Subject: Powered exoskeleton legs with a stand

Hello,

We are a small rehabilitation research group in a university hospital. For walking trials with people with spinal cord injury we need a pair of powered exoskeleton legs, and a wheeled stand on which they hang for fitting, testing and storage. We want two sets a year. The first should reach users soon, so nothing should wait on long tooling. Parts and outside work should stay near €15,000 a set.

A wearer weighs about 60 kg and stands on the device's feet. In a step each leg also swings the wearer's thigh (6 kg), shank (2.8 kg) and shod foot (1.3 kg). Swinging a straight leg 30° forward is continuous work; raising it to a seated position is brief. Hip to knee varies from 400 to 430 mm, knee to ankle from 380 to 420 mm. Shoes are up to 100 mm wide and 90 mm high.

We need these movements:
- hip from 15° back to 80° forward and knee from straight to 80°, both powered, at 120°/s or more;
- powered turning of each leg, 25° each way;
- 10° of free swing outward at the hip;
- at the ankle, 12° toes up and 8° of roll each way.

If power fails or someone presses stop, hips and knees must hold in walking and seated positions. Fingers and clothes must be kept out of the drives.

The stand has to pass an 800 mm doorway, be no longer than 850 mm and no higher than 1.4 m, and let us run the gait with the legs hanging. Everything together should weigh under 40 kg. Use is indoors and dry.

Our control pack supplies 24 V, fused at 15 A a leg, and contains the stop button. Each leg's cable must end in a D-sub 9 signal plug and an XT30 power plug. We make the cuffs and belt ourselves.

Kind regards

## Design

**What a hip has to lift**

I take 4.7 kg for the device's thigh, 3.5 kg for its shank and 1.3 kg for its foot. With the wearer's limbs, a straight leg held level asks 9.81 × (6 × 0.176 + 4.7 × 0.2 + 3.5 × 0.54 + 2.8 × 0.593 + 2.6 × 0.84) ≈ 76 N m of the hip. At 30° that is 38 N m, the continuous load. Seated at 80°, with the shank hanging, it is about 55 N m. On straight legs the wearer's weight goes through the soles to the floor, so the drives needn't carry it.

**Where the big motors go**

A brushed 24 V planetary gearmotor giving 9 N m at 115 rpm, with encoder and brake, can be bought in small numbers. The hip's is 188 mm long with its end box. Laid along the hip axis, starting 230 mm from the middle, two of them would span 836 mm and miss the doorway. A flat brushless motor with a strain-wave gear would be shorter, but I expect four such units to strain the €15,000. So the gearmotor hangs down the link and drives through a bevel pair.

The pair has 18 and 81 teeth, 4.5:1, which gives 9 × 4.5 × 0.95 = 38 N m and 153°/s. The peak is 76 N m at a 12 A limit. At peak the teeth push with 76 / 0.053 = 1.4 kN, too much to leave to a gearhead's shaft. The pinion therefore has its own shaft in a needle bearing and a ball bearing. The motor's keyed shaft plugs into it, so a new motor needs no fresh shimming of the gears, though the housing must be opened to reach its screws.

Hip and knee share one housing: two 8 mm plates of 6061, 58 mm apart, 145 mm across, joined by five steel posts. Two posts are also the hard stops, 2° past the range. The plates are pocketed 5 mm deep to save weight.

**Springs beside the motor**

The hip's continuous rating only just covers its load, so each joint also has a cam on its shaft. A roller on a sliding yoke follows it against two 7 N/mm springs. Over 16 mm of lift the pull rises from 2 × 7 × 12 = 168 N to 392 N, which stores about 4.5 J. The knee's cam helps to straighten the knee. The hip's helps to raise the leg once it is forward of upright, with an estimated 3.8 N m at most.

**Turning, and swinging out**

A motor directly over the upright hip shaft would give only its own 3 N m and cover the shaft's end, where the angle sensor reads. It stands behind instead and drives through 25 and 50 teeth, for 3 × 2 × 0.95 = 5.7 N m. The shaft's two bearings are 37.5 mm apart. The hip's peak reaction loads each with 76 / 0.0375 = 2.0 kN.

The outward swing needs no motor. The whole unit hangs on a 20 mm steel pin in plastic bushes, and two dowels limit it to 12° outward. The carrier above the gear case is 7075, because the hip's torque passes through narrow webs beside the motor.

**Links that fit the next wearer**

Tubes cut for each wearer would be light, but every new user would wait for new ones. Each link is two 18 × 2 mm tubes, 52 mm apart, that slide on stubs with a row of threads. Two M4 screws a tube fix one of six lengths, 10 mm apart: 390 to 440 mm for the thigh and 375 to 425 mm for the shank. A clamp would set any length, but could slip under load; screws can't.

**An ankle without a motor**

Another 1.4 kg motor at the ankle would add 1.4 × 9.81 × 0.785 × sin 30° = 5 N m to a hip that has none to spare. The ankle is passive. A cam, roller lever and two compression springs resist toes up, and two preloaded torsion springs centre the roll.

Toes up ends on a hardened pin 46 mm behind the axis. A wearer leaning on the front tread, 168 mm ahead, gives 60 × 9.81 × 0.168 = 99 N m, or 2.2 kN on that pin. Toes down ends on a polyurethane buffer. The sole is 6 mm of 7075, 110 mm wide; the straps lap by 50 mm over the largest shoe.

**A stand that legs can swing past**

Posts at the sides would stand in the way: at 12° outward a knee moves out by about 115 mm. One central post with a front brace leaves both sides free. It is 30 mm aluminium profile, sawn and bolted, which needs no welding jig for two stands a year. The base is 680 mm wide on braked castors.

**Making two sets a year**

No moulds or castings pay at this number. Plates are laser-cut and milled, blocks milled, shafts turned and ground, and bevel pairs bought finished. That asks for flat parts, open pockets with 8 mm corners and few hands. The arms and cams are flat and simply turned over for the other leg. Gear hoods are powder-printed in PA12, since they wrap round five posts.

**Wires and stopping**

Each hip and knee has the same controller board on its inboard face. One trunk cable comes to each hip, and the knee's wires run down the rear thigh tube. At each joint the wires end a free loop in a clip on the axis, so bending mostly twists them. A leg draws 6 + 6 + 1 = 13 A rated.

The brakes are applied by springs and released by power. Each holds 0.3 × 43 × 4.5 = 58 N m at the joint. A relay also brakes the motor electrically.

**Putting it together**

1. The stand is bolted up with its hip mounts.
2. Each motor bracket is built with its bearings, motor, pinion and hood.
3. The outer plate takes yoke, posts and springs, then the drive. The joint shaft is lowered in with the cam's low side toward the roller, and the inner plate closes the housing.
4. Feet, shanks and thighs are joined and their lengths set.
5. The rotation unit is pinned to its mount, and the leg is held by two shoulder screws. Taking those out, and unplugging and unclipping the hip wires, frees a leg for service.

**Check against the brief**

- Wearer of 60 kg on the feet: to be tested. I estimate 250 MPa in the sole, against a yield of about 500.
- Straight leg at 30°: to be tested. The foot's reach ahead of the ankle adds 1 to 2 N m to the 38, and the springs take off about 3. At 410 and 375 mm that leaves about 37 of the rated 38 N m; the longest wearer uses up the rest. Speeding the leg up comes on top, so the motor's mean load over a step has to be worked out. If it passes the rating, the hip needs a bevel pair of about 5:1, for 9 × 5 × 0.95 = 43 N m at 138°/s.
- Seated position: 55 to 58 N m, within the 76 N m peak, so met for moments only. A straight leg can't be kept level.
- Leg lengths: met, 390 to 440 and 375 to 425 mm.
- Shoes: met. The straps lap over the largest, and the heel cup is 108 mm wide outside, so 102 inside. At 100 mm outside it would leave 94, too narrow for a heel of 100.
- Hip −20 to 90°, knee 0 to 90°, turning 30° each way, outward 12°, toes up 15° (20° of travel from 5° toes down), roll 10°: met as travel. Turning is missed for a seated wearer's leg that is swung 10° outward: it takes about 56 × sin 10° ≈ 10 N m, and up to 58 × sin 12° ≈ 12 N m on the outward stop, against 9 at peak. The motor needs a gearhead of twice the reduction that bears 8 N m: 8 × 2 × 0.95 = 15 N m, at half the speed. The pinion's teeth would then push with 8 / 0.0125 = 640 N, so a gearhead whose shaft bears that, or a bearing for the pinion, has to be worked out.
- Speed of hip and knee: met up to the rated 38 N m, with about 150°/s against 120. Raising a leg to the seated position takes up to 58 N m, and there the motor slows; its speed at that load has to be read from the maker's curve.
- Holding without power: missed. The brakes hold 58 N m against about 56 seated, or 58 with the longest wearer, so there is no margin. A straight, level leg would make the brake slip. The hip needs brakes of 0.5 N m, for 0.5 × 43 × 4.5 = 97 N m, and gears that bear such a stop, which puts 0.5 × 43 = 22 N m, or about 25 with the gears' friction, on a gearhead good for 18, and 25 × 4.5 ≈ 113 N m on a hip drawn for 76. The gearhead, and all that carries the hip in such a stop, have to be worked out; so has whether the knee's brake holds a standing wearer in mid-step.
- Fingers: missed in part. Hoods cover the meshes, but the housings are open at the sides, and a 12 mm finger can still touch part of a bevel wheel. Covers must close the sides at every angle of the arm, and be light, as the hip has no torque to spare.
- Stand size: met, 698 × 830 mm with the castors' pedals turned outward, and 1,340 mm high, if the legs are parked no more than 17° back. The longest then reach about 840 mm over the feet. As drawn, at 410 and 375 mm and 19.5° back, it is 849 mm; at 20° it would be 856, and about 883 with the longest links.
- Gait while hanging: met as drawn, where the feet clear the middle rail by about 70 mm, but missed with the longest links, which add 30 + 50 = 80 mm to 410 and 375. Straight, such a leg still swings past. With the hip 4° back and the knee bent 21°, its toe comes down to about 100 mm, and the rail's top is at 103. The post of 1,090 mm must become 30 mm longer, which makes the stand 1,370 mm high. The base reaches 580 mm ahead of the post's middle. At 492 mm I estimate that the stand would tip at 7° with both legs held out, its weight being 107 mm behind the front wheels and 870 mm up. Now these are about 188 and 940 mm, which gives about 11°, to be tested. The controller must turn hanging legs only when they are raised, or the feet meet the post, and inward only as far as they stay clear of the brace and of each other.
- Mass: the pieces add up to about 33.5 kg. Met by estimate, to be weighed.
- Indoor, dry use: met if the bare steel parts are kept oiled; nothing is sealed against water.
- Supply and plugs: met at rated current. The controller keeps peaks of about 26 A to two seconds; whether the 15 A fuse bears them has to be read from its time-current curve, then tested. If it doesn't, the controller must hold the peaks lower, or your pack needs a slower fuse.
- Cost: not costed; quotes for parts and outside work have to be added up before release. Brushed gearmotors, the profile stand, shared housings and the absence of tooling serve it.

Other weak spots: the drives aren't sized to lift a wearer out of a chair. The ankle gives little push-off, with 5° toes down and an estimated 1 to 4 N m. Turning a raised, bent leg that hangs on its outward stop takes about all of the rated 5.7 N m, even without a wearer. The rotation motor's driver and the motor transistors on each board may run too hot, and need a test.

The model that follows doesn't have the hip's stronger brakes and gearheads, the rotation's stronger gearhead, the side covers or the longer post. Its release waits for all of them, and for the sums still open above, the knee's brake among them.

design.py (build123d, millimetres) builds the pieces and their assembly, and ends with product, the parts list, where each made piece names the folder of its shop programs. Part 1 of 4:

FILE: design.py
import functools
from collections import defaultdict, namedtuple
from math import acos, asin, atan2, cos, degrees, radians, sin, sqrt, tan

from build123d import *


X, Y, Z = Vector(1, 0, 0), Vector(0, 1, 0), Vector(0, 0, 1)
UP, DOWN = (Align.CENTER, Align.CENTER, Align.MIN), (Align.CENTER, Align.CENTER, Align.MAX)
BOTH = (-1, 1)
LEAD_IN, EDGE = 0.5, 0.3  # chamfer of seats and shaft ends, and of other edges
SLIP, PRESS = 0.03, 0.02  # play of a sliding fit, interference of a bearing or dowel in its seat
SHIM = 0.5  # DIN 988, picked between 0.1 and 1 on assembly

# Metric threads: pitch, clearance hole and counterbore
PITCH = {3: 0.5, 4: 0.7, 5: 0.8, 6: 1, 8: 1.25}
CLEARANCE = {3: 3.4, 4: 4.5, 5: 5.5, 6: 6.6, 8: 8.5}
COUNTERBORE = {3: 6, 5: 9.5, 8: 14.5}
# Ball bearings: bore, outside, width
BEARINGS = {"6903": (17, 30, 7), "6003": (17, 35, 10), "6804": (20, 32, 7), "625": (5, 16, 5), "624": (4, 13, 5)}
# Needle bearing HK2012
NEEDLE_BEARING_BORE = 20  # shaft diameter, inside the needles
NEEDLE_BEARING_OD = 26  # outside diameter, once pressed in
NEEDLE_BEARING_L = 12  # width
NEEDLE_BEARING_NEEDLE = 2  # needle diameter
NEEDLE_BEARING_N = 26  # needles
NEEDLE_BEARING_WALL = 1.0  # cup wall
NEEDLE_SEAT = NEEDLE_BEARING_OD - 0.03  # R6, as a drawn cup wants in aluminium
MAIN_SEAT, ROTATION_SEAT = (BEARINGS[name][1] - PRESS for name in ("6903", "6003"))
# DIN 471 circlips by shaft, and DIN 6799
Circlip = namedtuple("Circlip", "groove width thick lug back")
CIRCLIPS, E_CLIP_GROOVE = {17: Circlip(16.2, 1.1, 1, 3.8, 2.3), 20: Circlip(19, 1.3, 1.2, 4, 2.6)}, 0.8
# DIN 6885 keys by shaft: width, depth in the shaft, depth in the hub
KEYS, KEYWAY_R = {12: (4, 2.5, 1.8), 17: (5, 3, 2.3)}, 0.5

# ---- Stand. Profile 30 x 30, slot 8, for M6 hammer nuts; its core takes M8
PROFILE, PROFILE_R, CORE = 30, 2, 6.8
SLOT, SLOT_LIP, SLOT_WIDE, SLOT_DEEP = 8.2, 2.1, 16.5, 9
CORNER_VOID, CORNER_VOID_AT = 4, 11.6
HALF = PROFILE / 2
BASE_W, BASE_FRONT, BASE_BACK = 680, -580, 232
CASTOR_D, CASTOR_W, CASTOR_H, CASTOR_TRAIL, CASTOR_STEM = 50, 18, 70, 22, 30
CASTOR_PLATE, CASTOR_PLATE_T, CASTOR_AT = 85, 3, 44
CASTOR_SCREWS = [(HALF, HALF), (HALF, 72), (45, HALF), (72, HALF)]  # from the base's corner
RAIL_Z = CASTOR_H + CASTOR_PLATE_T + HALF
SIDE_RAIL, CROSS_RAIL = BASE_BACK - BASE_FRONT, BASE_W - 2 * PROFILE
POST, TOP_BAR, RISER, HIP_BAR, BRACE = 1090, 630, 45, 100, 1085
RISER_X = 272
TOP_Z = RAIL_Z + POST + PROFILE
HIP_BAR_Z = TOP_Z + RISER + PROFILE
END_CAP_T, CORE_SEAT = 3, 9.5  # an M8 head bears on the profile's core, so far under its face
BRACKET, BRACKET_T, BRACKET_TIP, BRACKET_HOLE = 28, 4, 2.5, 17
PIVOT_FOOT, PIVOT_HEAD, PIVOT_T = 22, 24, 6  # heights of the pivot's axis over its two faces
BRACE_ANCHOR_D, BRACE_ANCHOR_AT, BRACE_ANCHOR_PIN, BRACE_ANCHOR_R = 12, 25, 6, 11  # its hole, the hole's place from the end, and its shank, so far off the axis
CARD_W, CARD_T, CARD_X = 285, 2, -12
CARD = [(22, 102, 2), (57, 0, 0)]

# ---- Leg: axes
HIP_X, HIP_Y = 230, -100  # the rotation axes
HIP_DROP, HIP_BACK = 95, 14  # the hip axis, from the underside of the gear case
THIGH, SHANK = 410, 375  # as they are set; they can be set from 390 to 440 and from 375 to 425
ABDUCTION, ROTATION, HIP, KNEE, ANKLE, ROLL = (-2, 12), (-30, 30), (-20, 90), (0, 90), (0, 20), (-10, 10)
ANKLE_REST = 5  # toe down, on its buffer
WEARER = {"thigh": 6, "shank": 2.8, "foot": 1.3}  # kg that a leg swings for a wearer of 60 kg, with the shoe; standing, the wearer's weight goes through the soles to the floor
WEARER_AT = {"thigh": 176, "shank": 183}  # where these weights lie, below hip and knee
POSE = {"left": {"rotation": 3, "hip": -16.5, "knee": 0}, "right": {"rotation": -1, "hip": -19.5, "knee": 0}}

# ---- Hip rotation unit: origin on the rotation axis under the gear case, y to the back
CASE_W, CASE_FRONT, CASE_BACK, CASE_H = 56, -28, 58, 44
SPUR_MODULE, SPUR_TEETH, SPUR_BACKLASH = 1, (25, 50), 0.08
SPUR_CENTRES = SPUR_MODULE * sum(SPUR_TEETH) / 2
WHEEL_ROOM, PINION_ROOM, GEAR_ROOM_H, MOTOR_SEAT = 53, 36, 22, 26
WHEEL_Z, WHEEL_T, WHEEL_HUB_D, WHEEL_HUB_L = 6.5, 10, 20, 1.5  # the keyway runs right through the hub's wall
UPPER_BEARING_Z, ROTATION_RELIEF = 32.5, 30
SPUR_PINION_T, SPUR_HUB_D, SPUR_HUB_L, SPUR_SCREW_Z = 9, 20, 7.5, 12.5
ROTATION_STOP_R, ROTATION_DOWEL, ROTATION_DOWEL_L, ROTATION_SLOT_W, ROTATION_SLOT_DEEP = 17, 6, 20, 6.2, 5
COVER_T, COVER_SPIGOT = 5, 6
SENSOR_CAP_D, SENSOR_CAP_H = 38, 6
CARRIER_Z, CARRIER_T, CARRIER_BACK, CARRIER_R = CASE_H + SENSOR_CAP_H, 16, 80, 12
LUG_FRONT, LUG_Z, ABDUCTION_Z = 60, 26, 43
LID_W, LID_L, LID_T, LID_Y = 48, 40, 8, -5
MOUNT_W, MOUNT_H, MOUNT_SCREW_X = 52, 34, 19
ABDUCTION_PIN, ABDUCTION_BUSH, ABDUCTION_STOP_R = 20, (20, 23, 11.5, 30, 1.5), 18.5
PIN_COLLAR, PIN_FILLET, PIN_SPIGOT_L, PIN_SCREW_L = 30, 1, 5, 60  # an M8 screw through the pin draws its collar onto the carrier
ABDUCTION_DOWEL, ABDUCTION_DOWEL_L, ABDUCTION_DOWEL_DEEP = 6, 24, 14.5
FORK_D, FORK_W, FORK_TOP, FORK_BOTTOM, FORK_FLOOR = 34, 22, -6, -21.5, -9
FORK_BOLTS, FORK_BOLT_Z, FORK_BOLT_D, ROTATION_SHAFT_TOP = (-7.5, 7.5), -15, 6, 48  # ISO 7379 shoulder screws in reamed holes
# Planetary gearmotor 36: boss 22, four M3 on 28, shaft 8 with a flat
SMALL_MOTOR_D, SMALL_GEARHEAD, SMALL_CAN, SMALL_BOSS, SMALL_PCD = 36, 39.5, 57, 22, 28
SMALL_SHAFT, SMALL_FLAT, SMALL_SHAFT_L, SMALL_STUB = 8, 7, 20, 9

# ---- Hip and knee housing: origin on the axis at the inner plate's inside, y up the link, z outward
DISC_D, PLATE_T, GAP = 145, 8, 58
TAB_W, TAB_DROP, TAB_FILLET = 90, 95, 8
MOTOR_RELIEF = (40, 1)  # width and depth of a notch in the outer plate's edge, which keeps it off the motor's face
POCKET_R, POCKET_DEEP, POCKET_CORNER, INNER_HUB_R, OUTER_HUB_R, SPINE_W, SPOKE_W = 59, 5, 8, 21, 28, 18, 10  # the plates are hollowed on their inside
SHAFT_D, SEAT_DEEP, SEAT_RELIEF = 17, 6, 23
JOURNAL_D = SHAFT_D - 0.01  # g6: bearings are tight in their housings only, and slide onto the shafts
SPACER_D, SPACER_R = 8, 66
SPACER_SOCKET, SPACER_SUNK = SPACER_D + 0.1, 2  # each end stands in its plate
ANCHOR_GROOVE = (6.5, 3)  # diameter, width
STOP_BEYOND = 2  # the hard stops lie so far past the range
ARM_Z, ARM_T, ARM_HUB_R, ARM_NECK = 4, 10, 30, 30
ARM_EDGE = HIP_BACK + ARM_NECK / 2  # the edge that meets the flexion stop
FLEXION_STOP = HIP[1] + STOP_BEYOND + degrees(asin((ARM_EDGE + SPACER_D / 2) / SPACER_R))
EXTENSION_STOP = HIP[0] - STOP_BEYOND + degrees(asin((ARM_EDGE - ARM_NECK - SPACER_D / 2) / SPACER_R))
YOKE_STOP = -45
# Straight bevel pair, bought finished from a gear cutter
BEVEL_MODULE, BEVEL_TEETH, BEVEL_FACE, BEVEL_BACKLASH = 1.5, (18, 81), 15, 0.16
BEVEL_RATIO = BEVEL_TEETH[1] / BEVEL_TEETH[0]
WHEEL_WEB, WHEEL_RELIEF, WHEEL_SCREW_R = 8, 4.5, 22
PINION_HEX, PINION_FRONT, PINION_BACK = 12, 47, 62  # its bore across flats, and its faces from the cones' apex
MOTOR_Z, MOTOR_BRACKET_T, BOSS_D, BOSS_H = 38, 15, 38, 32
PINION_COLLAR, PINION_NOSE_D, PINION_WASHER, END_FLOAT = 22.5, 13.5, (5.3, 15, 1), 0.2
BRACKET_DOWEL, BRACKET_DOWEL_L, BRACKET_DOWEL_OUT, BRACKET_DOWELS = 4, 10, 3.5, (-39, 39)  # they keep the mesh where the shims set it
HOOD_W, HOOD_H, HOOD_WALL, HOOD_FOOT, HOOD_FOOT_T, HOOD_FOOT_W, HOOD_TOP = 43, 40, 2, 64, 3, 14, 57  # over the pinion
GUARD_R, GUARD_Z, GUARD_LIP_Z, GUARD_LIP_T, GUARD_LIP_R = 62.3, 16, 29.5, 1.5, 36  # round the wheel's rim and over its teeth
GUARD_EYE, GUARD_EYE_D, GUARD_FILLET, GUARD_LEG_R = SPACER_D + 0.5, 13, 3, 11  # round each post
HOOD_SCREWS = [(s * 27, 2) for s in BOTH]
# Planetary gearmotor 52: pilot 32 x 3, four M5 on 40, shaft 12 x 21 with a key 4 x 4 x 16
GEARHEAD_D, MOTOR_D, BRAKE_D, PILOT_D, PILOT_H, MOTOR_PCD = 52, 54, 56, 32, 3, 40
MOTOR_SHAFT, MOTOR_SHAFT_L, MOTOR_KEY_L, MOTOR_KEY_Z = 12, 21, 16, 12
MOTORS = {"Hip": (66, 70, 42), "Knee": (50, 70, 19)}  # lengths of gearhead, motor, and the can over the brake
BRAKE_L, END_BOX, END_BOX_Y, END_SOCKET = 19, (36, 28, 10), -3, (7.5, 9, 6)  # the box on the end holds the encoder, and has a socket for each lead
MOTOR_LEADS = {"motor": 3, "encoder": -5, "brake": -13}
BAND_W, BAND_T = 10, 1.2
SLEEVE_D, SLEEVE_L, RING_L, COLLAR_D = 19.8, 15.5, 2.5, 24
# Cam, follower and springs
CAM_Z, CAM_T, CAM_BASE_R, CAM_NOSE_R, CAM_NOSE_AT, CAM_APEX = 30, 11, 16, 14, 18, 95
CAM_LIFT, CAM_LEAD_IN = CAM_NOSE_AT + CAM_NOSE_R - CAM_BASE_R, 0.8
HIP_CAM_FLANK_R, HIP_CAM_DWELL, HIP_CAM_FILLET = 19.5, 30, 6
LIFTS = {"Hip": CAM_LIFT, "Knee": 0}  # of the yokes, with the leg straight
ROLLER_Y = CAM_BASE_R + BEARINGS["625"][1] / 2
YOKE_Z, YOKE_T, YOKE_BOSS, YOKE_END_Y, YOKE_END_R, YOKE_TOP, YOKE_W = 42, 6, 1, 20, 6, 47, 26
YOKE_REST, YOKE_REST_X, YOKE_REST_L, YOKE_REST_DEEP, YOKE_REST_GAP = 5, 20, 20, 5, 0.2  # two dowels hold the yoke while the cam is out
POST_SHANK, POST_NECK, POST_HEAD, POST_HEAD_T = 4, 5, 8, 1.5
SPRING_X, CAM_SPRING = 42, {"wire": 2.5, "outer": 18, "active_coils": 15.5, "stretch": 12}  # 7 N/mm
ANCHOR_Y = -sqrt(SPACER_R**2 - SPRING_X**2)
SPRING_Z = YOKE_Z - ANCHOR_GROOVE[1] / 2
HOOKS_Y = (ANCHOR_Y - (ANCHOR_GROOVE[0] + CAM_SPRING["wire"]) / 2, YOKE_END_Y + (POST_NECK + CAM_SPRING["wire"]) / 2)  # behind the anchor and the post
CAM_SPRINGS = {"Hip": "Hip spring", "Knee": "Cam spring"}  # one spring, at the two lengths at which it stands
CAM_SPRING_L = HOOKS_Y[1] - HOOKS_Y[0]
# Miniature rail 9, tapped M4 from below at a pitch of 20
RAIL_HOLES = (-20, 0, 20)
RAIL_Y, RAIL_L, RAIL_H, RAIL_SCREWS, CARRIAGE_Y, CARRIAGE_H, CARRIAGE_HOLES = 44, 52, 6.5, RAIL_HOLES[::2], 37, 10, (15, 10)
# Links
TUBE_D, TUBE_WALL, TUBE_X = 18, 2, 26
TIES_Y, TIE_BUNDLE, TIE_BAND = (-172, -228, -284), 8, (2.5, 1)  # cable ties on the thigh's rear tube: places, bundle, width and thickness
BLOCK_L, BLOCK_W, BLOCK_H, BLOCK_SCREW_Y = 78, 25, 22, 14
SOCKET_FLOOR = 2  # under a tube's or stub's end
STUB_D, STUB_L, LENGTH_STEP = 13.8, 90, 10  # each tube slides on a stub in its upper block, and is screwed to it at one of six lengths
TUBE_SCREWS, SPOT_FACE, SPOT_FACE_DEEP = (10, 30), 8.5, 0.5  # from the tube's upper end
LENGTH_RINGS = {"Thigh tube": 2, "Shank tube": 0}  # one for each step that a tube is drawn out
BLOCK_SCREWS = (-TUBE_X, -9, 9, TUBE_X)
LOWER_BLOCK, UPPER_BLOCK = -72, 75  # their faces toward the axis
TUBE_Z = -PLATE_T - BLOCK_W / 2
# Board on its carrier
BOARD_W, BOARD_TOP, BOARD_BOTTOM, BOARD_T, BOARD_RIM = 100, 34, -58, 1.6, 2
BOARD_WINDOW, BOARD_WINDOW_X = (27, 30), -4.5  # round the angle sensor and the clip's post
BOARD_SCREWS = [(s * 45, y) for s in BOTH for y in (-40, 29)]
STANDOFF, SHEET_T = 4, 2
SHEET_Z = -PLATE_T - STANDOFF - SHEET_T
BOARD_Z = SHEET_Z - STANDOFF
Connector = namedtuple("Connector", "sold_as pitch length width floor high mated finish female", defaults=(False,))
CONNECTORS = {  # each is keyed, and fits no socket of another kind
    "Drive": Connector("XT30, 2 poles, 15 A, male on the board", 5, 10.2, 5.2, 4, 10.5, 17, "#d9b93a plastic"),
    "Branch": Connector("XT30, 2 poles, 15 A, female on the board", 5, 10.2, 5.2, 4, 10.5, 17, "#d9b93a plastic", True),
    "Motor": Connector("pluggable terminal block MSTB, 2 poles at 5.08, 12 A", 5.08, 12.2, 8.6, 4, 12, 22, "#3f9b4f plastic"),
    **{kind: Connector(f"JST XH, {poles} poles, 3 A", 2.5, 2.5 * poles + 2.4, 5.75, 2, 7, 9.8, "natural white nylon") for kind, poles in (("Brake", 2), ("Angle", 3), ("Encoder", 4), ("Bus", 5), ("Rotation", 6))},
}
SOCKETS = {  # connector, and its place and angle as seen on the board
    "drive in": ("Drive", (-30, -14), -90), "drive out": ("Branch", (-42, -14), -90), "motor": ("Motor", (19.5, -51.5), 0), "rotation": ("Rotation", (31, -15), 0),
    "bus in": ("Bus", (-24, 3), 90), "bus out": ("Bus", (-35, 3), 90), "encoder": ("Encoder", (45.5, -27), 90), "angle": ("Angle", (16, 8), 90),
    "brake": ("Brake", (45.5, -13), 90)}
# Magnetic angle sensor: nose 10, two M3 at 20. It reads a magnet whose stem is bonded into the shaft's end
SENSOR_W, SENSOR_H, SENSOR_EAR, SENSOR_EAR_T, SENSOR_EARS, SENSOR_NOSE, SENSOR_NOSE_H = 13, 7, 7, 2.5, (-10, 10), 10, 2
MAGNET_D, MAGNET_H, MAGNET_STEM, MAGNET_STEM_L, MAGNET_GAP = 8, 4.5, 6, 7, 1.5
# Nylon P-clips: the trunk cable's, and those for the wires that cross hip and knee
TRUNK_D, BUNDLES, CLIP_T, CLIP_W, CLIP_REACH, CLIP_POST = 10, {"Hip": 8, "Knee": 6}, 1.2, 10, 13, 20

# ---- Ankle: origin on the flexion axis, as high over the insole as a shod ankle, y to the back. The block is the shank's; the plates and all below them turn with the foot
ANKLE_BLOCK_W, ANKLE_BLOCK_L, ANKLE_BLOCK_UNDER, ANKLE_TOP, ANKLE_SOCKET_Z, ANKLE_BOLT_Z = 29.8, 76, -16, 18, -8, 11
TAIL_END, TAIL_TOP, TAIL_FILLET = 53, -5.5, 5.5  # the block's tail stands between the two stops
ANKLE_STOP_R, STOP_SEAT, STOP_SEAT_BELOW, STOP_PIN, STOP_PIN_L = 46, 8.5, 4, 8, 50  # toe up, a pin lies in a seat on the tail, so many degrees below the axis
BUFFER = (STOP_PIN - 0.1, 20, 32)  # toe down, the tail lies on it; a heel strike of 27 N m presses it in by about 2.5, or 3 degrees
FORK_GAP, FORK_PLATE_T, FORK_PLATE_FRONT, FORK_PLATE_PEAK, FORK_PLATE_KNEE, FORK_PLATE_R = 34, 6, 6, (53.5, 17.5), (51, -35), 8
FORK_SCREW_Y, FORK_DOWEL_Y, FORK_SCREW_Z = 17, 28, -50
DOWEL_SLOT_L, DOWEL_SLOT_W = 5, BRACKET_DOWEL + SLIP  # the front dowel locates a plate; the rear one stands in a slot, and only keeps it from turning
ANKLE_PIN, ANKLE_BUSH, E_CLIP = 8, (8, 12, 8, 16, 2), (6, 12, 0.7)  # DIN 6799: groove, outside, thickness
E_CLIP_PLAY = 0.4  # for the rolled plates' thickness
LINK_W, LINK_L, LINK_HEAD, LINK_TOP, LINK_BOTTOM, ROLL_Z, ROLL_PIN = 27.8, 30, 68, -44, -86, -70, 10
ANKLE_CAM_W, ANKLE_CAM_FLANK, ANKLE_CAM_NOSE, ANKLE_CAM_STEP, ANKLE_CAM_HEEL, ANKLE_CAM_FOOT_T, ANKLE_CAM_SCREWS = 12, -22, -25, -7, 16, 3.5, (1, 11)
LEVER_PIVOT, LEVER_PIN, LEVER_PIN_L, LEVER_W, LEVER_Z, LEVER_H, LEVER_NOSE = (26, -29), 6, 45, 32, -35, 12, -20
ROLLER_REACH = 12  # ahead of the axis
ROLLER_AXLE = BEARINGS["624"][0] - 0.01  # g6: it slides through the roller, and is tight in the lever only
ROLLER_SHIM, ROLLER_FLOAT = (4.1, 6, 1), 0.3  # one on each side of the inner ring keeps the outer ring off the lever
ANKLE_SPRING, ANKLE_SPRING_X = {"wire": 1.8, "outer": 10, "active_coils": 9, "squeeze": 3}, 7
SPRING_POCKET, SPRING_SEAT, SPRING_FLOOR = 11, -32, -61
CHEEK_Y, CHEEK_T, CHEEK_W, CHEEK_R, CHEEK_SHOULDER, CHEEK_SCREW_X = 29, 8, 50, 10, -75, 10
TORSION_WIRE, TORSION_R, TORSION_PITCH, TORSION_RISE, TORSION_LEGS, TORSION_PRELOAD = 3, 8, 3.2, 15, (17, 24), 19
TORSION_TURNS = 2.5 - TORSION_RISE / 360
TORSION_Y, ARBOR_D = 17.2, 12.4
LINK_UNDER = ROLL_Z + (TORSION_R + TORSION_WIRE / 2) * cos(radians(TORSION_RISE)) + TORSION_LEGS[0] * sin(radians(TORSION_RISE))
CAGE_PIN, CAGE_PIN_L, CAGE_PIN_X = 4, 24, 10.5  # each spring's free leg waits on a pin of the link
CAGE_PIN_Y, CAGE_PIN_Z = CHEEK_Y - ANKLE_BUSH[4] - CAGE_PIN_L, ROLL_Z - TORSION_R - (TORSION_WIRE + CAGE_PIN) / 2
TIE_D = 7
TIE_Z = ROLL_Z - TORSION_R - (TORSION_WIRE + TIE_D) / 2
TIE_X = ((LINK_W + TIE_D) / 2 + (ROLL_Z - TIE_Z) * sin(radians(ROLL[1]))) / cos(radians(ROLL[1]))
# Foot
SOLE_Z, SOLE_T, SOLE_W, SOLE_R, TOE, HEEL, FOOT_X = -89, 6, 110, 22, -214, 46, 85
INSOLE_W, INSOLE_T, INSOLE_RIM, HEEL_CUP_H, HEEL_CUP_L, HEEL_CUP_T = 108, 5, 3, 22, 72, 3  # 102 inside the cup, for a shoe 100 wide
INSOLE_SCREWS = (-166, 0)
SOLE_WINDOW, SOLE_WINDOWS = (28, 44, 8), [(s * 20, y) for s in BOTH for y in (-172, -122)]  # under the insole, where the sole is least bent
STRAP_Y, STRAP_W, STRAP_T, STRAP_TAB, STRAP_SCREW = -104, 56, 2, 20, 9
STRAP_SCREW_Y, CLAMP_W, CLAMP_T, CLAMP_PLAY = (-20, 0, 20), 18, 3, 0.5  # tab and clamp lie on the sole, flush in a notch of the insole
STRAP_RISE, STRAP_R, STRAP_TOP, STRAP_CURL, TAPE_W, TAPE_T = 19, 20, 74, 60, 50, 1.5  # they lap by 50 over a shoe 100 wide and 90 high
STRAP_LAP = STRAP_T + 2 * TAPE_T
STRAPS = {"Long strap": [(STRAP_TAB, 90, 2), (STRAP_RISE + STRAP_LAP, 90, STRAP_R), (STRAP_TOP, STRAP_CURL, STRAP_R + STRAP_LAP)],
          "Short strap": [(STRAP_TAB, 90, 2), (STRAP_RISE, 90, STRAP_R), (STRAP_TOP, 0, 0)]}
TAPES = {"Loop tape": [(STRAP_TOP, STRAP_CURL, STRAP_R + STRAP_LAP - TAPE_T)], "Hook tape": [(STRAP_TOP, 0, 0)]}  # under the long strap, on the short one
TREAD, TREAD_T, TREAD_Y = (84, 52), 6, (-168, 4)


# ================================================================ holes and plain shapes

Drilling = namedtuple("Drilling", "kind d at along depth blind sunk", defaults=(False, False))


def polar(r, angle):
    """The point at that angle from +y, toward +x."""
    return r * sin(radians(angle)), r * cos(radians(angle))


def on_link(y, z, toe_up=0):
    """Where a point of the ankle block lies for the foot's link, with the toes so far raised from their rest."""
    at = Vector(0, y, z).rotate(Axis.X, toe_up - ANKLE_REST)
    return at.Y, at.Z


def plain(d, points, along, depth, blind=False):
    return [Drilling("drill", d, Vector(p), along, depth, blind) for p in points]


def clear(m, points, along, depth, sunk=False):
    """Clearance holes for a screw; sunk: for an ISO 10642 head."""
    return [Drilling("drill", CLEARANCE[m], Vector(p), along, depth, False, 2.24 * m if sunk else False) for p in points]


def tapped(m, points, along, depth, blind=False):
    return [Drilling("tap", m, Vector(p), along, depth, blind) for p in points]


def reamed(d, points, along, depth, blind=False):
    return [Drilling("ream", d, Vector(p), along, depth, blind) for p in points]


def pilot(hole):
    """Diameter and full depth of the drill that goes first."""
    if hole.kind == "tap":
        return round(hole.d - PITCH[hole.d] + 0.001, 1), hole.depth + 2 * PITCH[hole.d] * hole.blind
    if hole.kind == "ream":
        return round(hole.d - (0.2 if hole.d < 13 else 0.25), 2 if hole.d > 13 else 1), hole.depth + 0.5 * hole.blind
    return hole.d, hole.depth


def drill(holes):
    """Cuts the holes from the part being built; a blind one ends in the drill's point."""
    for hole in holes:
        d, depth = pilot(hole)
        with Locations(Plane(hole.at, z_dir=hole.along)):
            Cylinder(hole.d / 2, hole.depth, align=UP, mode=Mode.SUBTRACT)
            if hole.sunk:
                Cone(hole.sunk / 2, 0, hole.sunk / 2, align=UP, mode=Mode.SUBTRACT)
            if hole.blind:
                Cylinder(d / 2, depth, align=UP, mode=Mode.SUBTRACT)
                with Locations((0, 0, depth)):
                    Cone(d / 2, 0, 0.3 * d, align=UP, mode=Mode.SUBTRACT)


def seat(d, at, along, depth):
    """Cuts a flat-bottomed bore with its lead-in."""
    with Locations(Plane(at, z_dir=along)):
        Cylinder(d / 2, depth, align=UP, mode=Mode.SUBTRACT)
        Cone(d / 2 + LEAD_IN, d / 2, LEAD_IN, align=UP, mode=Mode.SUBTRACT)


def stepped(steps, bore=0, edge=LEAD_IN):
    """Half section of a shaft along z from steps (diameter, from, to), with chamfered ends."""
    rim = [(d / 2, z) for d, *ends in steps for z in ends]
    (r0, z0), (r1, z1) = rim[0], rim[-1]
    return [(bore / 2, z0), (r0 - edge, z0), (r0, z0 + edge), *rim[1:-1], (r1, z1 - edge), (r1 - edge, z1), (bore / 2, z1)]


def turned(section):
    """The solid of revolution about z of a half section (r, z)."""
    with BuildPart(mode=Mode.PRIVATE) as solid:
        with BuildSketch(Plane.XZ):
            Polygon(*section, align=None)
        revolve(axis=Axis.Z)
    return solid.part


def groove(d, inner, z, width):
    """Cuts a clip's groove, from z upward."""
    add(turned([(inner / 2, z), (d, z), (d, z + width), (inner / 2, z + width)]), mode=Mode.SUBTRACT)


def keyseat(d, z, length):
    """Cuts a closed keyseat into the +y side of a shaft."""
    width, deep, _ = KEYS[d]
    with Locations(Plane((0, d / 2 - deep, z), x_dir=Z, z_dir=Y)):
        add(make_key(width, length, 0), mode=Mode.SUBTRACT)


def keyway(d, z0, z1):
    """Cuts a hub's keyway toward +y."""
    width, _, deep = KEYS[d]
    with BuildSketch(Plane.XY.offset(z0), mode=Mode.PRIVATE) as slot:
        RectangleRounded(width, d / 2 + deep, KEYWAY_R, align=(Align.CENTER, Align.MIN))
    extrude(slot.sketch, z1 - z0, mode=Mode.SUBTRACT)


def bent_strip(legs, t, width):
    """A strip that starts along +x on z = 0 and folds upward; legs are (flat, bend, inner radius)."""
    with BuildPart() as strip:
        with BuildSketch(Plane.XZ):
            with BuildLine():
                at, heading, across = Vector(0, t), 0, lambda a: Vector(sin(radians(a)), -cos(radians(a)))
                Line(at, at + across(0) * t)
                for flat, bend, r in legs:
                    end = at + across(heading + 90) * flat
                    for side in (0, t):
                        Line(at + across(heading) * side, end + across(heading) * side)
                        if bend:
                            CenterArc(end - across(heading) * r, r + side, heading - 90, bend)
                    at, heading = end + (across(heading + bend) - across(heading)) * r, heading + bend
                Line(at, at + across(heading) * t)
            make_face()
        extrude(amount=width / 2, both=True)
    return strip.part


def involute(pitch_r, r, thickness):
    """Half the angle that a 20 degree tooth of that thickness covers at radius r."""
    inv = lambda a: tan(a) - a
    return thickness / 2 / pitch_r + inv(radians(20)) - inv(acos(min(1, pitch_r * cos(radians(20)) / r)))


def tooth(pitch_r, module, backlash):
    """A tooth on +y, which reaches a little into the rim."""
    root, tip, thickness = pitch_r - 1.25 * module, pitch_r + module, radians(90) * module - backlash
    start = max(root, pitch_r * cos(radians(20)))
    flank = [(r, degrees(involute(pitch_r, r, thickness))) for r in (start, (start + tip) / 2, tip)]
    foot = (root - 0.3 * module, flank[0][1])
    with BuildSketch(mode=Mode.PRIVATE) as outline:
        with BuildLine():
            for s in BOTH:
                ThreePointArc(*[polar(r, s * a) for r, a in flank])
                Line(polar(foot[0], s * foot[1]), polar(start, s * foot[1]))
            for r, a in (foot, flank[2]):
                Line(polar(r, -a), polar(r, a))
        make_face()
    return outline.sketch


def spur_outline(teeth):
    pitch_r = SPUR_MODULE * teeth / 2
    one = tooth(pitch_r, SPUR_MODULE, SPUR_BACKLASH)
    with BuildSketch(mode=Mode.PRIVATE) as outline:
        Circle(pitch_r - 1.25 * SPUR_MODULE)
        with PolarLocations(0, teeth):
            add(one)
    return outline.sketch


# ================================================================ made pieces: stand

FLOOR_W = SLOT_WIDE / 2 - (SLOT_DEEP - SLOT_LIP - 2.5)
SLOT_HALF = [(SLOT / 2, HALF), (SLOT / 2, HALF - SLOT_LIP), (SLOT_WIDE / 2, HALF - SLOT_LIP), (SLOT_WIDE / 2, HALF - SLOT_LIP - 2.5), (FLOOR_W, HALF - SLOT_DEEP)]
core_threads = lambda *ends: [h for z in ends for h in tapped(8, [(0, 0, z)], -Z if z else Z, 19)]
cross_holes = lambda *places, side=1: clear(8, [(0, side * (HALF - CORE_SEAT), z) for z in places], -side * Y, PROFILE - CORE_SEAT)
PROFILES = {  # length, holes
    "Side rail": (SIDE_RAIL, []),
    "End rail": (CROSS_RAIL, []),
    "Middle rail": (CROSS_RAIL, cross_holes(CROSS_RAIL / 2)),
    "Post": (POST, core_threads(0, POST)),
    "Top bar": (TOP_BAR, cross_holes(TOP_BAR / 2 - RISER_X, TOP_BAR / 2 + RISER_X) + cross_holes(TOP_BAR / 2, side=-1)),
    "Riser": (RISER, core_threads(0, RISER)),
    "Hip bar": (HIP_BAR, cross_holes(HALF)),
    "Brace": (BRACE, core_threads(0, BRACE) + plain(BRACE_ANCHOR_D, [(0, -HALF, z) for z in (BRACE_ANCHOR_AT, BRACE - BRACE_ANCHOR_AT)], Y, 4.5, blind=True)),
}


def make_profile(name):
    length, holes = PROFILES[name]
    with BuildPart() as bar:
        with BuildSketch():
            RectangleRounded(PROFILE, PROFILE, PROFILE_R)
            with PolarLocations(0, 4):
                Polygon(*[(-x, y) for x, y in SLOT_HALF], *SLOT_HALF[::-1], align=None, mode=Mode.SUBTRACT)
            Circle(CORE / 2, mode=Mode.SUBTRACT)
            with GridLocations(2 * CORNER_VOID_AT, 2 * CORNER_VOID_AT, 2, 2):
                Circle(CORNER_VOID / 2, mode=Mode.SUBTRACT)
        extrude(amount=length)
        drill(holes)
        drill([h._replace(d=COUNTERBORE[8], along=-h.along, depth=CORE_SEAT) for h in holes if h.d == CLEARANCE[8]])
    return bar.part


def make_castor_plate():
    with BuildPart() as plate:
        with BuildSketch() as outline:
            Polygon((1, 1), (CASTOR_PLATE, 1), (CASTOR_PLATE, CASTOR_AT), (CASTOR_AT, CASTOR_PLATE), (1, CASTOR_PLATE), align=None)
            fillet(outline.vertices(), 4)
            with Locations(*CASTOR_SCREWS):
                Circle(CLEARANCE[6] / 2, mode=Mode.SUBTRACT)
            with Locations((CASTOR_AT, CASTOR_AT)):
                Circle(5.25, mode=Mode.SUBTRACT)  # for the castor's M10 stem
        extrude(amount=CASTOR_PLATE_T / 2, both=True)
    return plate.part


def make_name_card():
    return bent_strip(CARD, CARD_T, CARD_W)


# ================================================================ made pieces: hip abduction and rotation

ABDUCTION_STOP = (ABDUCTION_STOP_R * cos(radians(sum(ABDUCTION) / 2)), ABDUCTION_STOP_R * sin(radians(sum(ABDUCTION) / 2)))
ABDUCTION_STOP_D = round(ABDUCTION_DOWEL + 4 * ABDUCTION_STOP_R * sin(radians(ABDUCTION[1] - ABDUCTION[0]) / 4) + 0.05, 1)
MOUNT_SCREWS = [(s * MOUNT_SCREW_X, 0, -MOUNT_H / 2) for s in BOTH]
MOUNT_HOLES = (clear(6, MOUNT_SCREWS, Z, MOUNT_H) + reamed(ABDUCTION_BUSH[1], [(0, -HALF, 0)], Y, PROFILE)
               + [h for face in BOTH for h in plain(ABDUCTION_STOP_D, [(s * ABDUCTION_STOP[0], face * HALF, s * ABDUCTION_STOP[1]) for s in BOTH], -face * Y, 6, blind=True)])


def make_hip_mount():
    """Hangs under the hip bar; the wide holes end the swing of the carrier's two dowels. Turned back to front, it serves the right leg."""
    with BuildPart() as mount:
        Box(MOUNT_W, PROFILE, MOUNT_H)
        chamfer(mount.edges().filter_by(Axis.Y), 1)
        drill(MOUNT_HOLES)
        for s in BOTH:
            seat(ABDUCTION_BUSH[1], (0, s * HALF, 0), -s * Y, HALF)
    return mount.part


PIN_JOURNAL = -HIP_Y - HALF - ABDUCTION_BUSH[4] - CARRIER_BACK
PIN_CLIP = PIN_JOURNAL + PROFILE + 2 * ABDUCTION_BUSH[4] + 0.1
PIN_END = round(PIN_CLIP + 4)
ABDUCTION_PIN_STEPS = [(ABDUCTION_PIN - SLIP, -PIN_SPIGOT_L, 0), (PIN_COLLAR, 0, PIN_JOURNAL), (ABDUCTION_PIN - 0.04, PIN_JOURNAL, PIN_END)]


def make_abduction_pin():
    """The whole leg hangs on it. Its screw is tightened to 30 N m, about 20 kN, which keeps the collar shut on the carrier to over 100 N m of bending."""
    with BuildPart() as pin:
        add(turned(stepped(ABDUCTION_PIN_STEPS)))
        fillet(pin.edges().filter_by_position(Axis.Z, PIN_JOURNAL, PIN_JOURNAL).filter_by(GeomType.CIRCLE).sort_by(SortBy.RADIUS)[0], PIN_FILLET)
        groove(ABDUCTION_PIN, CIRCLIPS[ABDUCTION_PIN].groove, PIN_CLIP, CIRCLIPS[ABDUCTION_PIN].width)
        drill(clear(8, [(0, 0, PIN_END)], -Z, PIN_END + PIN_SPIGOT_L))
    return pin.part


CARRIER_TOP, CARRIER_SEAT = CARRIER_Z + CARRIER_T, CARRIER_Z + 10
FRONT_SCREWS, REAR_SCREWS = ([(s * x, y) for s in BOTH] for x, y in ((20, -18), (21, 52)))
CARRIER_SCREWS = FRONT_SCREWS + REAR_SCREWS
SENSOR_POCKET, SENSOR_FLOOR, MOTOR_PASSAGE = (18, LID_L - 2, 4), ROTATION_SHAFT_TOP + MAGNET_H + MAGNET_GAP + SENSOR_NOSE_H, SMALL_MOTOR_D + 0.6
SENSOR_REGISTER, WIRE_HOLE, WIRE_HOLE_Y = SENSOR_NOSE + 0.2, 5, -21
SENSOR_HOLES = (plain(SENSOR_REGISTER, [(0, 0, SENSOR_FLOOR)], -Z, SENSOR_FLOOR - CARRIER_Z) + plain(WIRE_HOLE, [(0, WIRE_HOLE_Y, SENSOR_FLOOR)], -Z, SENSOR_FLOOR - CARRIER_Z)
                + tapped(3, [(0, y, SENSOR_FLOOR) for y in SENSOR_EARS], -Z, SENSOR_FLOOR - CARRIER_Z))
LID_SCREWS = [(s * 18, 5) for s in BOTH]
SUNK_HOLES = clear(5, [(x, y, CARRIER_SEAT) for x, y in FRONT_SCREWS], -Z, CARRIER_SEAT - CARRIER_Z)  # under the lid
PIN_SEAT_DEEP = PIN_SPIGOT_L + 0.5
CARRIER_HOLES = (clear(5, [(x, y, CARRIER_TOP) for x, y in REAR_SCREWS], -Z, CARRIER_T)
                 + tapped(3, [(x, y, CARRIER_TOP) for x, y in LID_SCREWS], -Z, 8, blind=True)
                 + tapped(8, [(0, CARRIER_BACK - PIN_SEAT_DEEP, ABDUCTION_Z)], -Y, CARRIER_BACK - PIN_SEAT_DEEP - LUG_FRONT)
                 + reamed(ABDUCTION_DOWEL - PRESS, [(s * ABDUCTION_STOP_R, CARRIER_BACK, ABDUCTION_Z) for s in BOTH], -Y, ABDUCTION_DOWEL_DEEP, blind=True))


def make_hip_carrier():
    """The grey plate that carries the leg; the motor stands through it, and the angle sensor is screwed into its pocket.
    The hip's torque passes beside the motor, so the rear screws stand well behind its axis, with their heads on top."""
    with BuildPart() as carrier:
        with BuildSketch(Plane.XY.offset(CARRIER_Z)) as plan:
            with Locations((0, CASE_FRONT)):
                Rectangle(CASE_W, CARRIER_BACK - CASE_FRONT, align=(Align.CENTER, Align.MIN))
            fillet(plan.vertices().group_by(Axis.Y)[0], CARRIER_R)
            with Locations((0, SPUR_CENTRES)):
                Circle(MOTOR_PASSAGE / 2, mode=Mode.SUBTRACT)
        extrude(amount=CARRIER_T)
        with BuildSketch(Plane.XY.offset(SENSOR_FLOOR)):
            with Locations((0, LID_Y)):
                RectangleRounded(*SENSOR_POCKET)
        extrude(amount=CARRIER_T, mode=Mode.SUBTRACT)
        with Locations((0, LUG_FRONT, LUG_Z)):
            Box(CASE_W, CARRIER_BACK - LUG_FRONT, CARRIER_Z - LUG_Z, align=(Align.CENTER, Align.MIN, Align.MIN))
        with Locations(*[hole.at for hole in SUNK_HOLES]):
            Cylinder(COUNTERBORE[5] / 2, CARRIER_T, align=UP, mode=Mode.SUBTRACT)
        drill(SUNK_HOLES + CARRIER_HOLES + SENSOR_HOLES)
        seat(ABDUCTION_PIN, (0, CARRIER_BACK, ABDUCTION_Z), -Y, PIN_SEAT_DEEP)
    return carrier.part


LID_HOLES = clear(3, [(x, y, LID_T) for x, y in LID_SCREWS], -Z, LID_T, sunk=True)


def make_sensor_lid():
    with BuildPart() as lid:
        with BuildSketch():
            with Locations((0, LID_Y)):
                RectangleRounded(LID_W, LID_L, 5)
        extrude(amount=LID_T)
        drill(LID_HOLES)
    return lid.part


COVER_SCREWS = [(s * (CASE_W / 2 - 5.5), y) for s in BOTH for y in (CASE_FRONT + 5.5, CASE_BACK - 5.5)]
SMALL_MOTOR_SCREWS = [(x, SPUR_CENTRES + y) for x, y in (polar(SMALL_PCD / 2, a) for a in (45, 135, 225, 315))]
MOTOR_POCKET, MOTOR_REGISTER, SPIGOT_D = SMALL_MOTOR_D + 0.5, SMALL_BOSS + 0.1, WHEEL_ROOM - 0.1
CLIP_SCREW, COVER_CLIP_Y = (12, 33), 36
CASE_HOLES = (tapped(5, [(x, y, CASE_H) for x, y in CARRIER_SCREWS], -Z, 11, blind=True)
              + tapped(4, [(x, y, 0) for x, y in COVER_SCREWS], Z, 9, blind=True)
              + clear(3, [(x, y, GEAR_ROOM_H) for x, y in SMALL_MOTOR_SCREWS], Z, MOTOR_SEAT - GEAR_ROOM_H)
              + plain(10, [(0, CASE_BACK, WHEEL_Z + SPUR_SCREW_Z)], -Y, 7, blind=True)  # the key reaches the pinion's set screw
              + [h for s in BOTH for h in tapped(4, [(s * CASE_W / 2, *CLIP_SCREW)], -s * X, 7, blind=True)])


def case_plan():
    with BuildSketch(mode=Mode.PRIVATE) as plan:
        with Locations((0, (CASE_FRONT + CASE_BACK) / 2)):
            RectangleRounded(CASE_W, CASE_BACK - CASE_FRONT, 2)
    return plan.sketch


def stop_slot():
    """The wheel's dowel runs in it, and meets its ends just past the range."""
    with BuildSketch(mode=Mode.PRIVATE) as slot:
        with BuildLine() as path:
            CenterArc((0, 0), ROTATION_STOP_R, ROTATION[0] - STOP_BEYOND - 90, ROTATION[1] - ROTATION[0] + 2 * STOP_BEYOND)
        SlotArc(path.wire(), ROTATION_SLOT_W)
    return slot.sketch


def make_gear_case():
    with BuildPart() as case:
        extrude(case_plan(), CASE_H)
        with BuildSketch() as room:
            Circle(WHEEL_ROOM / 2)
            with Locations((0, SPUR_CENTRES)):
                Circle(PINION_ROOM / 2)
        extrude(room.sketch, GEAR_ROOM_H, mode=Mode.SUBTRACT)
        Cylinder(SEAT_RELIEF / 2, CASE_H, align=UP, mode=Mode.SUBTRACT)
        extrude(stop_slot(), GEAR_ROOM_H + ROTATION_SLOT_DEEP, dir=Z, mode=Mode.SUBTRACT)
        seat(ROTATION_SEAT, (0, 0, CASE_H), -Z, CASE_H - UPPER_BEARING_Z)
        with Locations((0, 0, UPPER_BEARING_Z)):
            Cylinder(ROTATION_RELIEF / 2, 1, align=DOWN, mode=Mode.SUBTRACT)
        seat(MOTOR_POCKET, (0, SPUR_CENTRES, CASE_H), -Z, CASE_H - MOTOR_SEAT)
        with Locations((0, SPUR_CENTRES)):
            Cylinder(MOTOR_REGISTER / 2, CASE_H, align=UP, mode=Mode.SUBTRACT)
        drill(CASE_HOLES)
    return case.part


COVER_HOLES = clear(4, [(x, y, -COVER_T) for x, y in COVER_SCREWS], Z, COVER_T, sunk=True)
COVER_THREAD = tapped(4, [(0, COVER_CLIP_Y + CLIP_REACH, -COVER_T)], Z, COVER_T)  # for the wires' clip


def make_case_cover():
    with BuildPart() as cover:
        extrude(case_plan(), -COVER_T)
        Cylinder(SPIGOT_D / 2, COVER_SPIGOT, align=UP)
        chamfer(cover.edges().group_by(Axis.Z)[-1], LEAD_IN)
        seat(ROTATION_SEAT, (0, 0, -COVER_T), Z, BEARINGS["6003"][2])
        Cylinder(ROTATION_RELIEF / 2, COVER_SPIGOT, align=UP, mode=Mode.SUBTRACT)
        drill(COVER_HOLES + COVER_THREAD)
    return cover.part


SENSOR_CAP_STEPS, SENSOR_CAP_BORE = [(BEARINGS["6003"][1] - 0.2, -1.2, 0), (SENSOR_CAP_D, 0, SENSOR_CAP_H)], 26


def make_sensor_cap():
    """A ring between case and carrier, which keeps dirt from the upper bearing and the sensor's magnet."""
    with BuildPart() as cap:
        add(turned(stepped(SENSOR_CAP_STEPS, SENSOR_CAP_BORE)))
    return cap.part


ROTATION_CLIP = UPPER_BEARING_Z + BEARINGS["6003"][2] + RING_L
ROTATION_SHAFT_STEPS = [(FORK_D, FORK_BOTTOM, FORK_TOP), (21, FORK_TOP, -COVER_T), (JOURNAL_D, -COVER_T, ROTATION_SHAFT_TOP)]
MAGNET_SOCKET, FORK_SLOT = MAGNET_STEM_L + 1, ARM_T + 0.1
ROTATION_SHAFT_HOLES = (reamed(FORK_BOLT_D, [(FORK_W / 2, y, FORK_BOLT_Z) for y in FORK_BOLTS], -X, FORK_W)
                        + reamed(MAGNET_STEM + SLIP, [(0, 0, ROTATION_SHAFT_TOP)], -Z, MAGNET_SOCKET, blind=True))

def make_rotation_shaft():
    """Its forked head takes the hip arm; the sensor's magnet is bonded into its top."""
    with BuildPart() as shaft:
        add(turned(stepped(ROTATION_SHAFT_STEPS)))
        groove(SHAFT_D, CIRCLIPS[SHAFT_D].groove, ROTATION_CLIP, CIRCLIPS[SHAFT_D].width)
        Box(FORK_W, 2 * FORK_D, 4 * ROTATION_SHAFT_TOP, mode=Mode.INTERSECT)
        with Locations((0, 0, FORK_FLOOR)):
            Box(FORK_SLOT, 2 * FORK_D, FORK_D, align=DOWN, mode=Mode.SUBTRACT)
        keyseat(SHAFT_D, WHEEL_Z + WHEEL_T / 2, WHEEL_T)
        drill(ROTATION_SHAFT_HOLES)
    return shaft.part


SPUR_WHEEL_HOLES = reamed(ROTATION_DOWEL - PRESS, [(0, -ROTATION_STOP_R, WHEEL_T)], -Z, WHEEL_T)


def make_spur_wheel():
    """Its hub stands on the lower bearing; it carries the dowel that ends the rotation."""
    with BuildPart() as wheel:
        extrude(spur_outline(SPUR_TEETH[1]), WHEEL_T)
        Cylinder(WHEEL_HUB_D / 2, WHEEL_HUB_L, align=DOWN)
        seat(SHAFT_D, (0, 0, WHEEL_T), -Z, WHEEL_T + WHEEL_HUB_L)
        keyway(SHAFT_D, -WHEEL_HUB_L, WHEEL_T)
        drill(SPUR_WHEEL_HOLES)
    return wheel.part


SPUR_PINION_HOLES = tapped(5, [(0, SPUR_HUB_D / 2, SPUR_SCREW_Z)], -Y, SPUR_HUB_D / 2 - 2)


def make_spur_pinion():
    with BuildPart() as pinion:
        extrude(spur_outline(SPUR_TEETH[0]), SPUR_PINION_T)
        Cylinder(SPUR_HUB_D / 2, SPUR_PINION_T + SPUR_HUB_L, align=UP)
        chamfer(pinion.edges().group_by(Axis.Z)[-1], LEAD_IN)
        seat(SMALL_SHAFT, (0, 0, SPUR_PINION_T + SPUR_HUB_L), -Z, SPUR_PINION_T + SPUR_HUB_L)
        drill(SPUR_PINION_HOLES)
    return pinion.part


# ================================================================ made pieces: hip and knee
# hand: +1 where the upper link's arm swings toward +x in flexion (A), -1 where toward -x (B)

HANDS = {"A": 1, "B": -1}
LINK_SCREW_Y, BRACKET_SCREWS = LOWER_BLOCK - BLOCK_SCREW_Y, (-30, 30)
YOKE_STOP_AT = polar(SPACER_R, -YOKE_STOP)
YOKE_TRAVEL = round(YOKE_STOP_AT[1] - YOKE_END_Y - sqrt((YOKE_END_R + SPACER_D / 2) ** 2 - (YOKE_STOP_AT[0] - SPRING_X) ** 2), 2)


def spacer_places(hand):
    """Flexion stop, extension stop, the yoke's stop, and the two spring anchors."""
    return [polar(SPACER_R, hand * a) for a in (FLEXION_STOP, EXTENSION_STOP, YOKE_STOP)] + [(s * SPRING_X, ANCHOR_Y) for s in BOTH]


def plate_outline():
    with BuildSketch(mode=Mode.PRIVATE) as outline:
        Circle(DISC_D / 2)
        Rectangle(TAB_W, TAB_DROP, align=(Align.CENTER, Align.MAX))
        fillet([v for v in outline.vertices() if -TAB_DROP + 1 < v.Y < -1], TAB_FILLET)
        fillet(outline.vertices().group_by(Axis.Y)[0], 1)
    return outline.sketch


def plate_pockets(hub_r, spokes):
    """What is left of the ring between hub and rim by the spokes, each a width and a point that it runs through."""
    with BuildSketch(mode=Mode.PRIVATE) as pockets:
        Circle(POCKET_R)
        Circle(hub_r, mode=Mode.SUBTRACT)
        for width, (x, y) in spokes:
            Rectangle(DISC_D, width, rotation=degrees(atan2(y, x)), align=(Align.MIN, Align.CENTER), mode=Mode.SUBTRACT)
        fillet(pockets.vertices(), POCKET_CORNER)
    return pockets.sketch


def spacer_sockets(hand, along):
    return plain(SPACER_SOCKET, [(x, y, 0) for x, y in spacer_places(hand)], along, SPACER_SUNK)


def dowel_sockets(along):
    return reamed(BRACKET_DOWEL + SLIP, [(x, LINK_SCREW_Y, 0) for x in BRACKET_DOWELS], along, BRACKET_DOWEL_OUT + 0.5, blind=True)


def inner_plate_holes(hand):
    return (clear(4, [(x, y, -PLATE_T) for x, y in spacer_places(hand)], Z, PLATE_T, sunk=True)
            + clear(5, [(x, LINK_SCREW_Y, 0) for x in BLOCK_SCREWS], -Z, PLATE_T)
            + tapped(3, [(x, y, 0) for x, y in BOARD_SCREWS], -Z, PLATE_T) + dowel_sockets(-Z))


def make_inner_plate(hand):
    with BuildPart() as plate:
        extrude(plate_outline(), PLATE_T, dir=-Z)
        extrude(plate_pockets(INNER_HUB_R, [(SPOKE_W, at) for at in BOARD_SCREWS]), POCKET_DEEP, dir=-Z, mode=Mode.SUBTRACT)
        seat(MAIN_SEAT, (0, 0, 0), -Z, SEAT_DEEP)
        Cylinder(SEAT_RELIEF / 2, PLATE_T, align=DOWN, mode=Mode.SUBTRACT)
        drill(inner_plate_holes(hand) + spacer_sockets(hand, -Z))
    return plate.part


RELIEF_DEEP = SEAT_DEEP + 0.5
YOKE_RESTS = [(s * YOKE_REST_X, YOKE_END_Y - YOKE_END_R - YOKE_REST_GAP - YOKE_REST / 2) for s in BOTH]


def outer_plate_holes(hand):
    return (clear(4, [(x, y, PLATE_T) for x, y in spacer_places(hand)], -Z, PLATE_T, sunk=True)
            + clear(5, [(x, LINK_SCREW_Y, PLATE_T) for x in BRACKET_SCREWS], -Z, PLATE_T, sunk=True)
            + clear(4, [(0, RAIL_Y + y, PLATE_T) for y in RAIL_SCREWS], -Z, PLATE_T, sunk=True)
            + clear(5, [(0, 0, RELIEF_DEEP)], Z, PLATE_T - RELIEF_DEEP)  # a drift pushes the shaft out through it
            + reamed(YOKE_REST - PRESS, [(x, y, 0) for x, y in YOKE_RESTS], Z, YOKE_REST_DEEP, blind=True) + dowel_sockets(Z))


def make_outer_plate(hand):
    width, deep = MOTOR_RELIEF
    with BuildPart() as plate:
        with BuildSketch():
            add(plate_outline())
            with Locations((0, -TAB_DROP)):
                Trapezoid(width + 2 * deep, deep, 45, align=(Align.CENTER, Align.MIN), mode=Mode.SUBTRACT)
        extrude(amount=PLATE_T)
        extrude(plate_pockets(OUTER_HUB_R, [spoke for s in BOTH for spoke in ((SPINE_W, (0, s)), (SPOKE_W, (s, 0)))]), POCKET_DEEP, dir=Z, mode=Mode.SUBTRACT)
        seat(MAIN_SEAT, (0, 0, 0), Z, SEAT_DEEP)
        Cylinder(SEAT_RELIEF / 2, RELIEF_DEEP, align=UP, mode=Mode.SUBTRACT)
        drill(outer_plate_holes(hand) + spacer_sockets(hand, Z))
    return plate.part


SPACER_ENDS = (-SPACER_SUNK, GAP + SPACER_SUNK)
SPACER_HOLES = [h for z, along in zip(SPACER_ENDS, (Z, -Z)) for h in tapped(4, [(0, 0, z)], along, 8, blind=True)]
ANCHOR_GROOVE_Z = SPRING_Z - ANCHOR_GROOVE[1] / 2


def make_spacer(grooved=False):
    """Grooved, it is the anchor that a cam spring's loop hangs on."""
    with BuildPart() as spacer:
        add(turned(stepped([(SPACER_D, *SPACER_ENDS)], edge=EDGE)))
        if grooved:
            groove(SPACER_D, ANCHOR_GROOVE[0], ANCHOR_GROOVE_Z, ANCHOR_GROOVE[1])
        drill(SPACER_HOLES)
    return spacer.part


MOTOR_SCREWS, MOTOR_SCREW_SEAT = [polar(MOTOR_PCD / 2, a) for a in (45, 135, 225, 315)], 12
PILOT_SEAT, BRACKET_BORE_END = PILOT_D + 0.02, PILOT_H + BEARINGS["6804"][2] + END_FLOAT
NEEDLE_END, PINION_PASSAGE = BOSS_H - 1, 22
NEEDLE_Z = NEEDLE_END - NEEDLE_BEARING_L
BRACKET_FACES = ((MOTOR_Z, -Y), (MOTOR_Z - GAP, Y))  # on the inner and on the outer plate, and the way into each
HOOD_THREADS = tapped(3, [(x, y, MOTOR_BRACKET_T) for x, y in HOOD_SCREWS], -Z, 7, blind=True)
MOTOR_BRACKET_HOLES = (clear(5, [(x, y, MOTOR_SCREW_SEAT) for x, y in MOTOR_SCREWS], -Z, MOTOR_SCREW_SEAT)
                       + tapped(5, [(x, MOTOR_Z, TAB_DROP + LINK_SCREW_Y) for x in BLOCK_SCREWS], -Y, 13.5, blind=True)
                       + tapped(5, [(x, MOTOR_Z - GAP, TAB_DROP + LINK_SCREW_Y) for x in BRACKET_SCREWS], Y, 13.5, blind=True)
                       + [h for y, into in BRACKET_FACES
                          for h in reamed(BRACKET_DOWEL - PRESS, [(x, y, TAB_DROP + LINK_SCREW_Y) for x in BRACKET_DOWELS], into, BRACKET_DOWEL_L - BRACKET_DOWEL_OUT, blind=True)])


def make_motor_bracket():
    """Origin on the motor's face, z along its shaft, y inboard. The needle bearing in the boss takes the tooth load; the ball bearing slides in behind it, and passes the thrust to the motor's pilot."""
    with BuildPart() as bracket:
        with Locations((0, MOTOR_Z - GAP / 2)):
            Box(TAB_W, GAP, MOTOR_BRACKET_T, align=UP)
        Cylinder(BOSS_D / 2, BOSS_H, align=UP)
        with Locations(*[(x, y, MOTOR_SCREW_SEAT) for x, y in MOTOR_SCREWS]):
            Cylinder(COUNTERBORE[5] / 2, BOSS_H, align=UP, mode=Mode.SUBTRACT)
        seat(PILOT_SEAT, (0, 0, 0), Z, BRACKET_BORE_END)
        seat(NEEDLE_SEAT, (0, 0, BRACKET_BORE_END), Z, NEEDLE_END - BRACKET_BORE_END)
        Cylinder(PINION_PASSAGE / 2, BOSS_H, align=UP, mode=Mode.SUBTRACT)
        drill(MOTOR_BRACKET_HOLES + HOOD_THREADS)
    return bracket.part


def make_gear_hood(hand):
    """Keeps fingers, clothes and wires from the bevel pair: a hood on the motor bracket over the pinion, and a ring over the wheel's rim and teeth, whose eyes shut in the five posts.
    At two of them a leg runs on along the post, one to each plate, and carries the ring's far side."""
    foot, top, posts = MOTOR_BRACKET_T - TAB_DROP, GUARD_LIP_Z + GUARD_LIP_T, spacer_places(1)
    with BuildPart() as hood:
        with BuildSketch(Plane.XY.offset(GUARD_Z)) as ring:
            Circle(GUARD_R + HOOD_WALL)
            with Locations(*posts):
                Circle(GUARD_EYE_D / 2)
            fillet([v for v in ring.vertices() if min((Vector(v.X, v.Y) - Vector(post)).length for post in posts) < GUARD_EYE_D], GUARD_FILLET)
        extrude(amount=top - GUARD_Z)
        with BuildSketch():
            with Locations(posts[2]):
                Circle(GUARD_LEG_R)
            add(ring.sketch_local, mode=Mode.INTERSECT)
        extrude(amount=GUARD_Z)
        with BuildSketch(Plane.XY.offset(top)):
            with Locations(posts[1]):
                Circle(GUARD_EYE_D / 2)
            Circle(GUARD_R + HOOD_WALL, mode=Mode.INTERSECT)
        extrude(amount=GAP - top)
        with BuildSketch(Plane.XY.offset(GUARD_Z)) as arch:
            with Locations((0, foot)):
                Rectangle(HOOD_W, HOOD_H, align=(Align.CENTER, Align.MIN))
            fillet(arch.vertices().group_by(Axis.Y)[-1], 10)
        extrude(amount=HOOD_TOP - GUARD_Z)
        with Locations((0, foot, MOTOR_Z - HOOD_SCREWS[0][1])):
            Box(HOOD_FOOT, HOOD_FOOT_T, HOOD_FOOT_W, align=(Align.CENTER, Align.MIN, Align.CENTER))
        with BuildSketch(Plane.XY.offset(GUARD_Z + HOOD_WALL)):
            with Locations((0, foot)):
                RectangleRounded(HOOD_W - 2 * HOOD_WALL, 2 * (HOOD_H - HOOD_WALL), 10 - HOOD_WALL)
        extrude(amount=HOOD_TOP, mode=Mode.SUBTRACT)
        with BuildSketch():
            Circle(GUARD_R)
            for x, y in posts:
                Rectangle(SPACER_R, GUARD_EYE, rotation=degrees(atan2(y, x)), align=(Align.MIN, Align.CENTER))
        extrude(amount=GUARD_LIP_Z, mode=Mode.SUBTRACT)
        with BuildSketch():
            Circle(GUARD_LIP_R)
            with Locations((0, ROLLER_Y + YOKE_TRAVEL / 2)):
                SlotCenterToCenter(YOKE_TRAVEL, HEADS["ISO4762"][5][0] + 3, rotation=90)  # for the roller's screw
        extrude(amount=top, mode=Mode.SUBTRACT)
        with Locations(*posts):
            Cylinder(GUARD_EYE / 2, GAP, align=UP, mode=Mode.SUBTRACT)
        drill(clear(3, [(x, foot, MOTOR_Z - y) for x, y in HOOD_SCREWS], Y, HOOD_FOOT_T))
    return hood.part if hand > 0 else mirror(hood.part, Plane.YZ)


COLLAR_FROM, PINION_SEAT, PINION_END = PILOT_H + BEARINGS["6804"][2], TAB_DROP - PINION_BACK - SHIM, TAB_DROP - PINION_FRONT
PINION_SHAFT_STEPS = [(BEARINGS["6804"][0], PILOT_H + 0.5, COLLAR_FROM), (PINION_COLLAR, COLLAR_FROM, COLLAR_FROM + 3), (NEEDLE_BEARING_BORE, COLLAR_FROM + 3, PINION_SEAT),
                      (PINION_NOSE_D, PINION_SEAT, PINION_END - 0.5)]
MOTOR_BORE = (MOTOR_SHAFT, PINION_SHAFT_STEPS[0][1], MOTOR_SHAFT_L + 0.5)
UNDERCUT_D, UNDERCUT_W, CHIP_ROOM = 16.2, 3, 2  # the keyway's tool and the grinding wheel run out into the undercut, and the drilled hole goes on past it
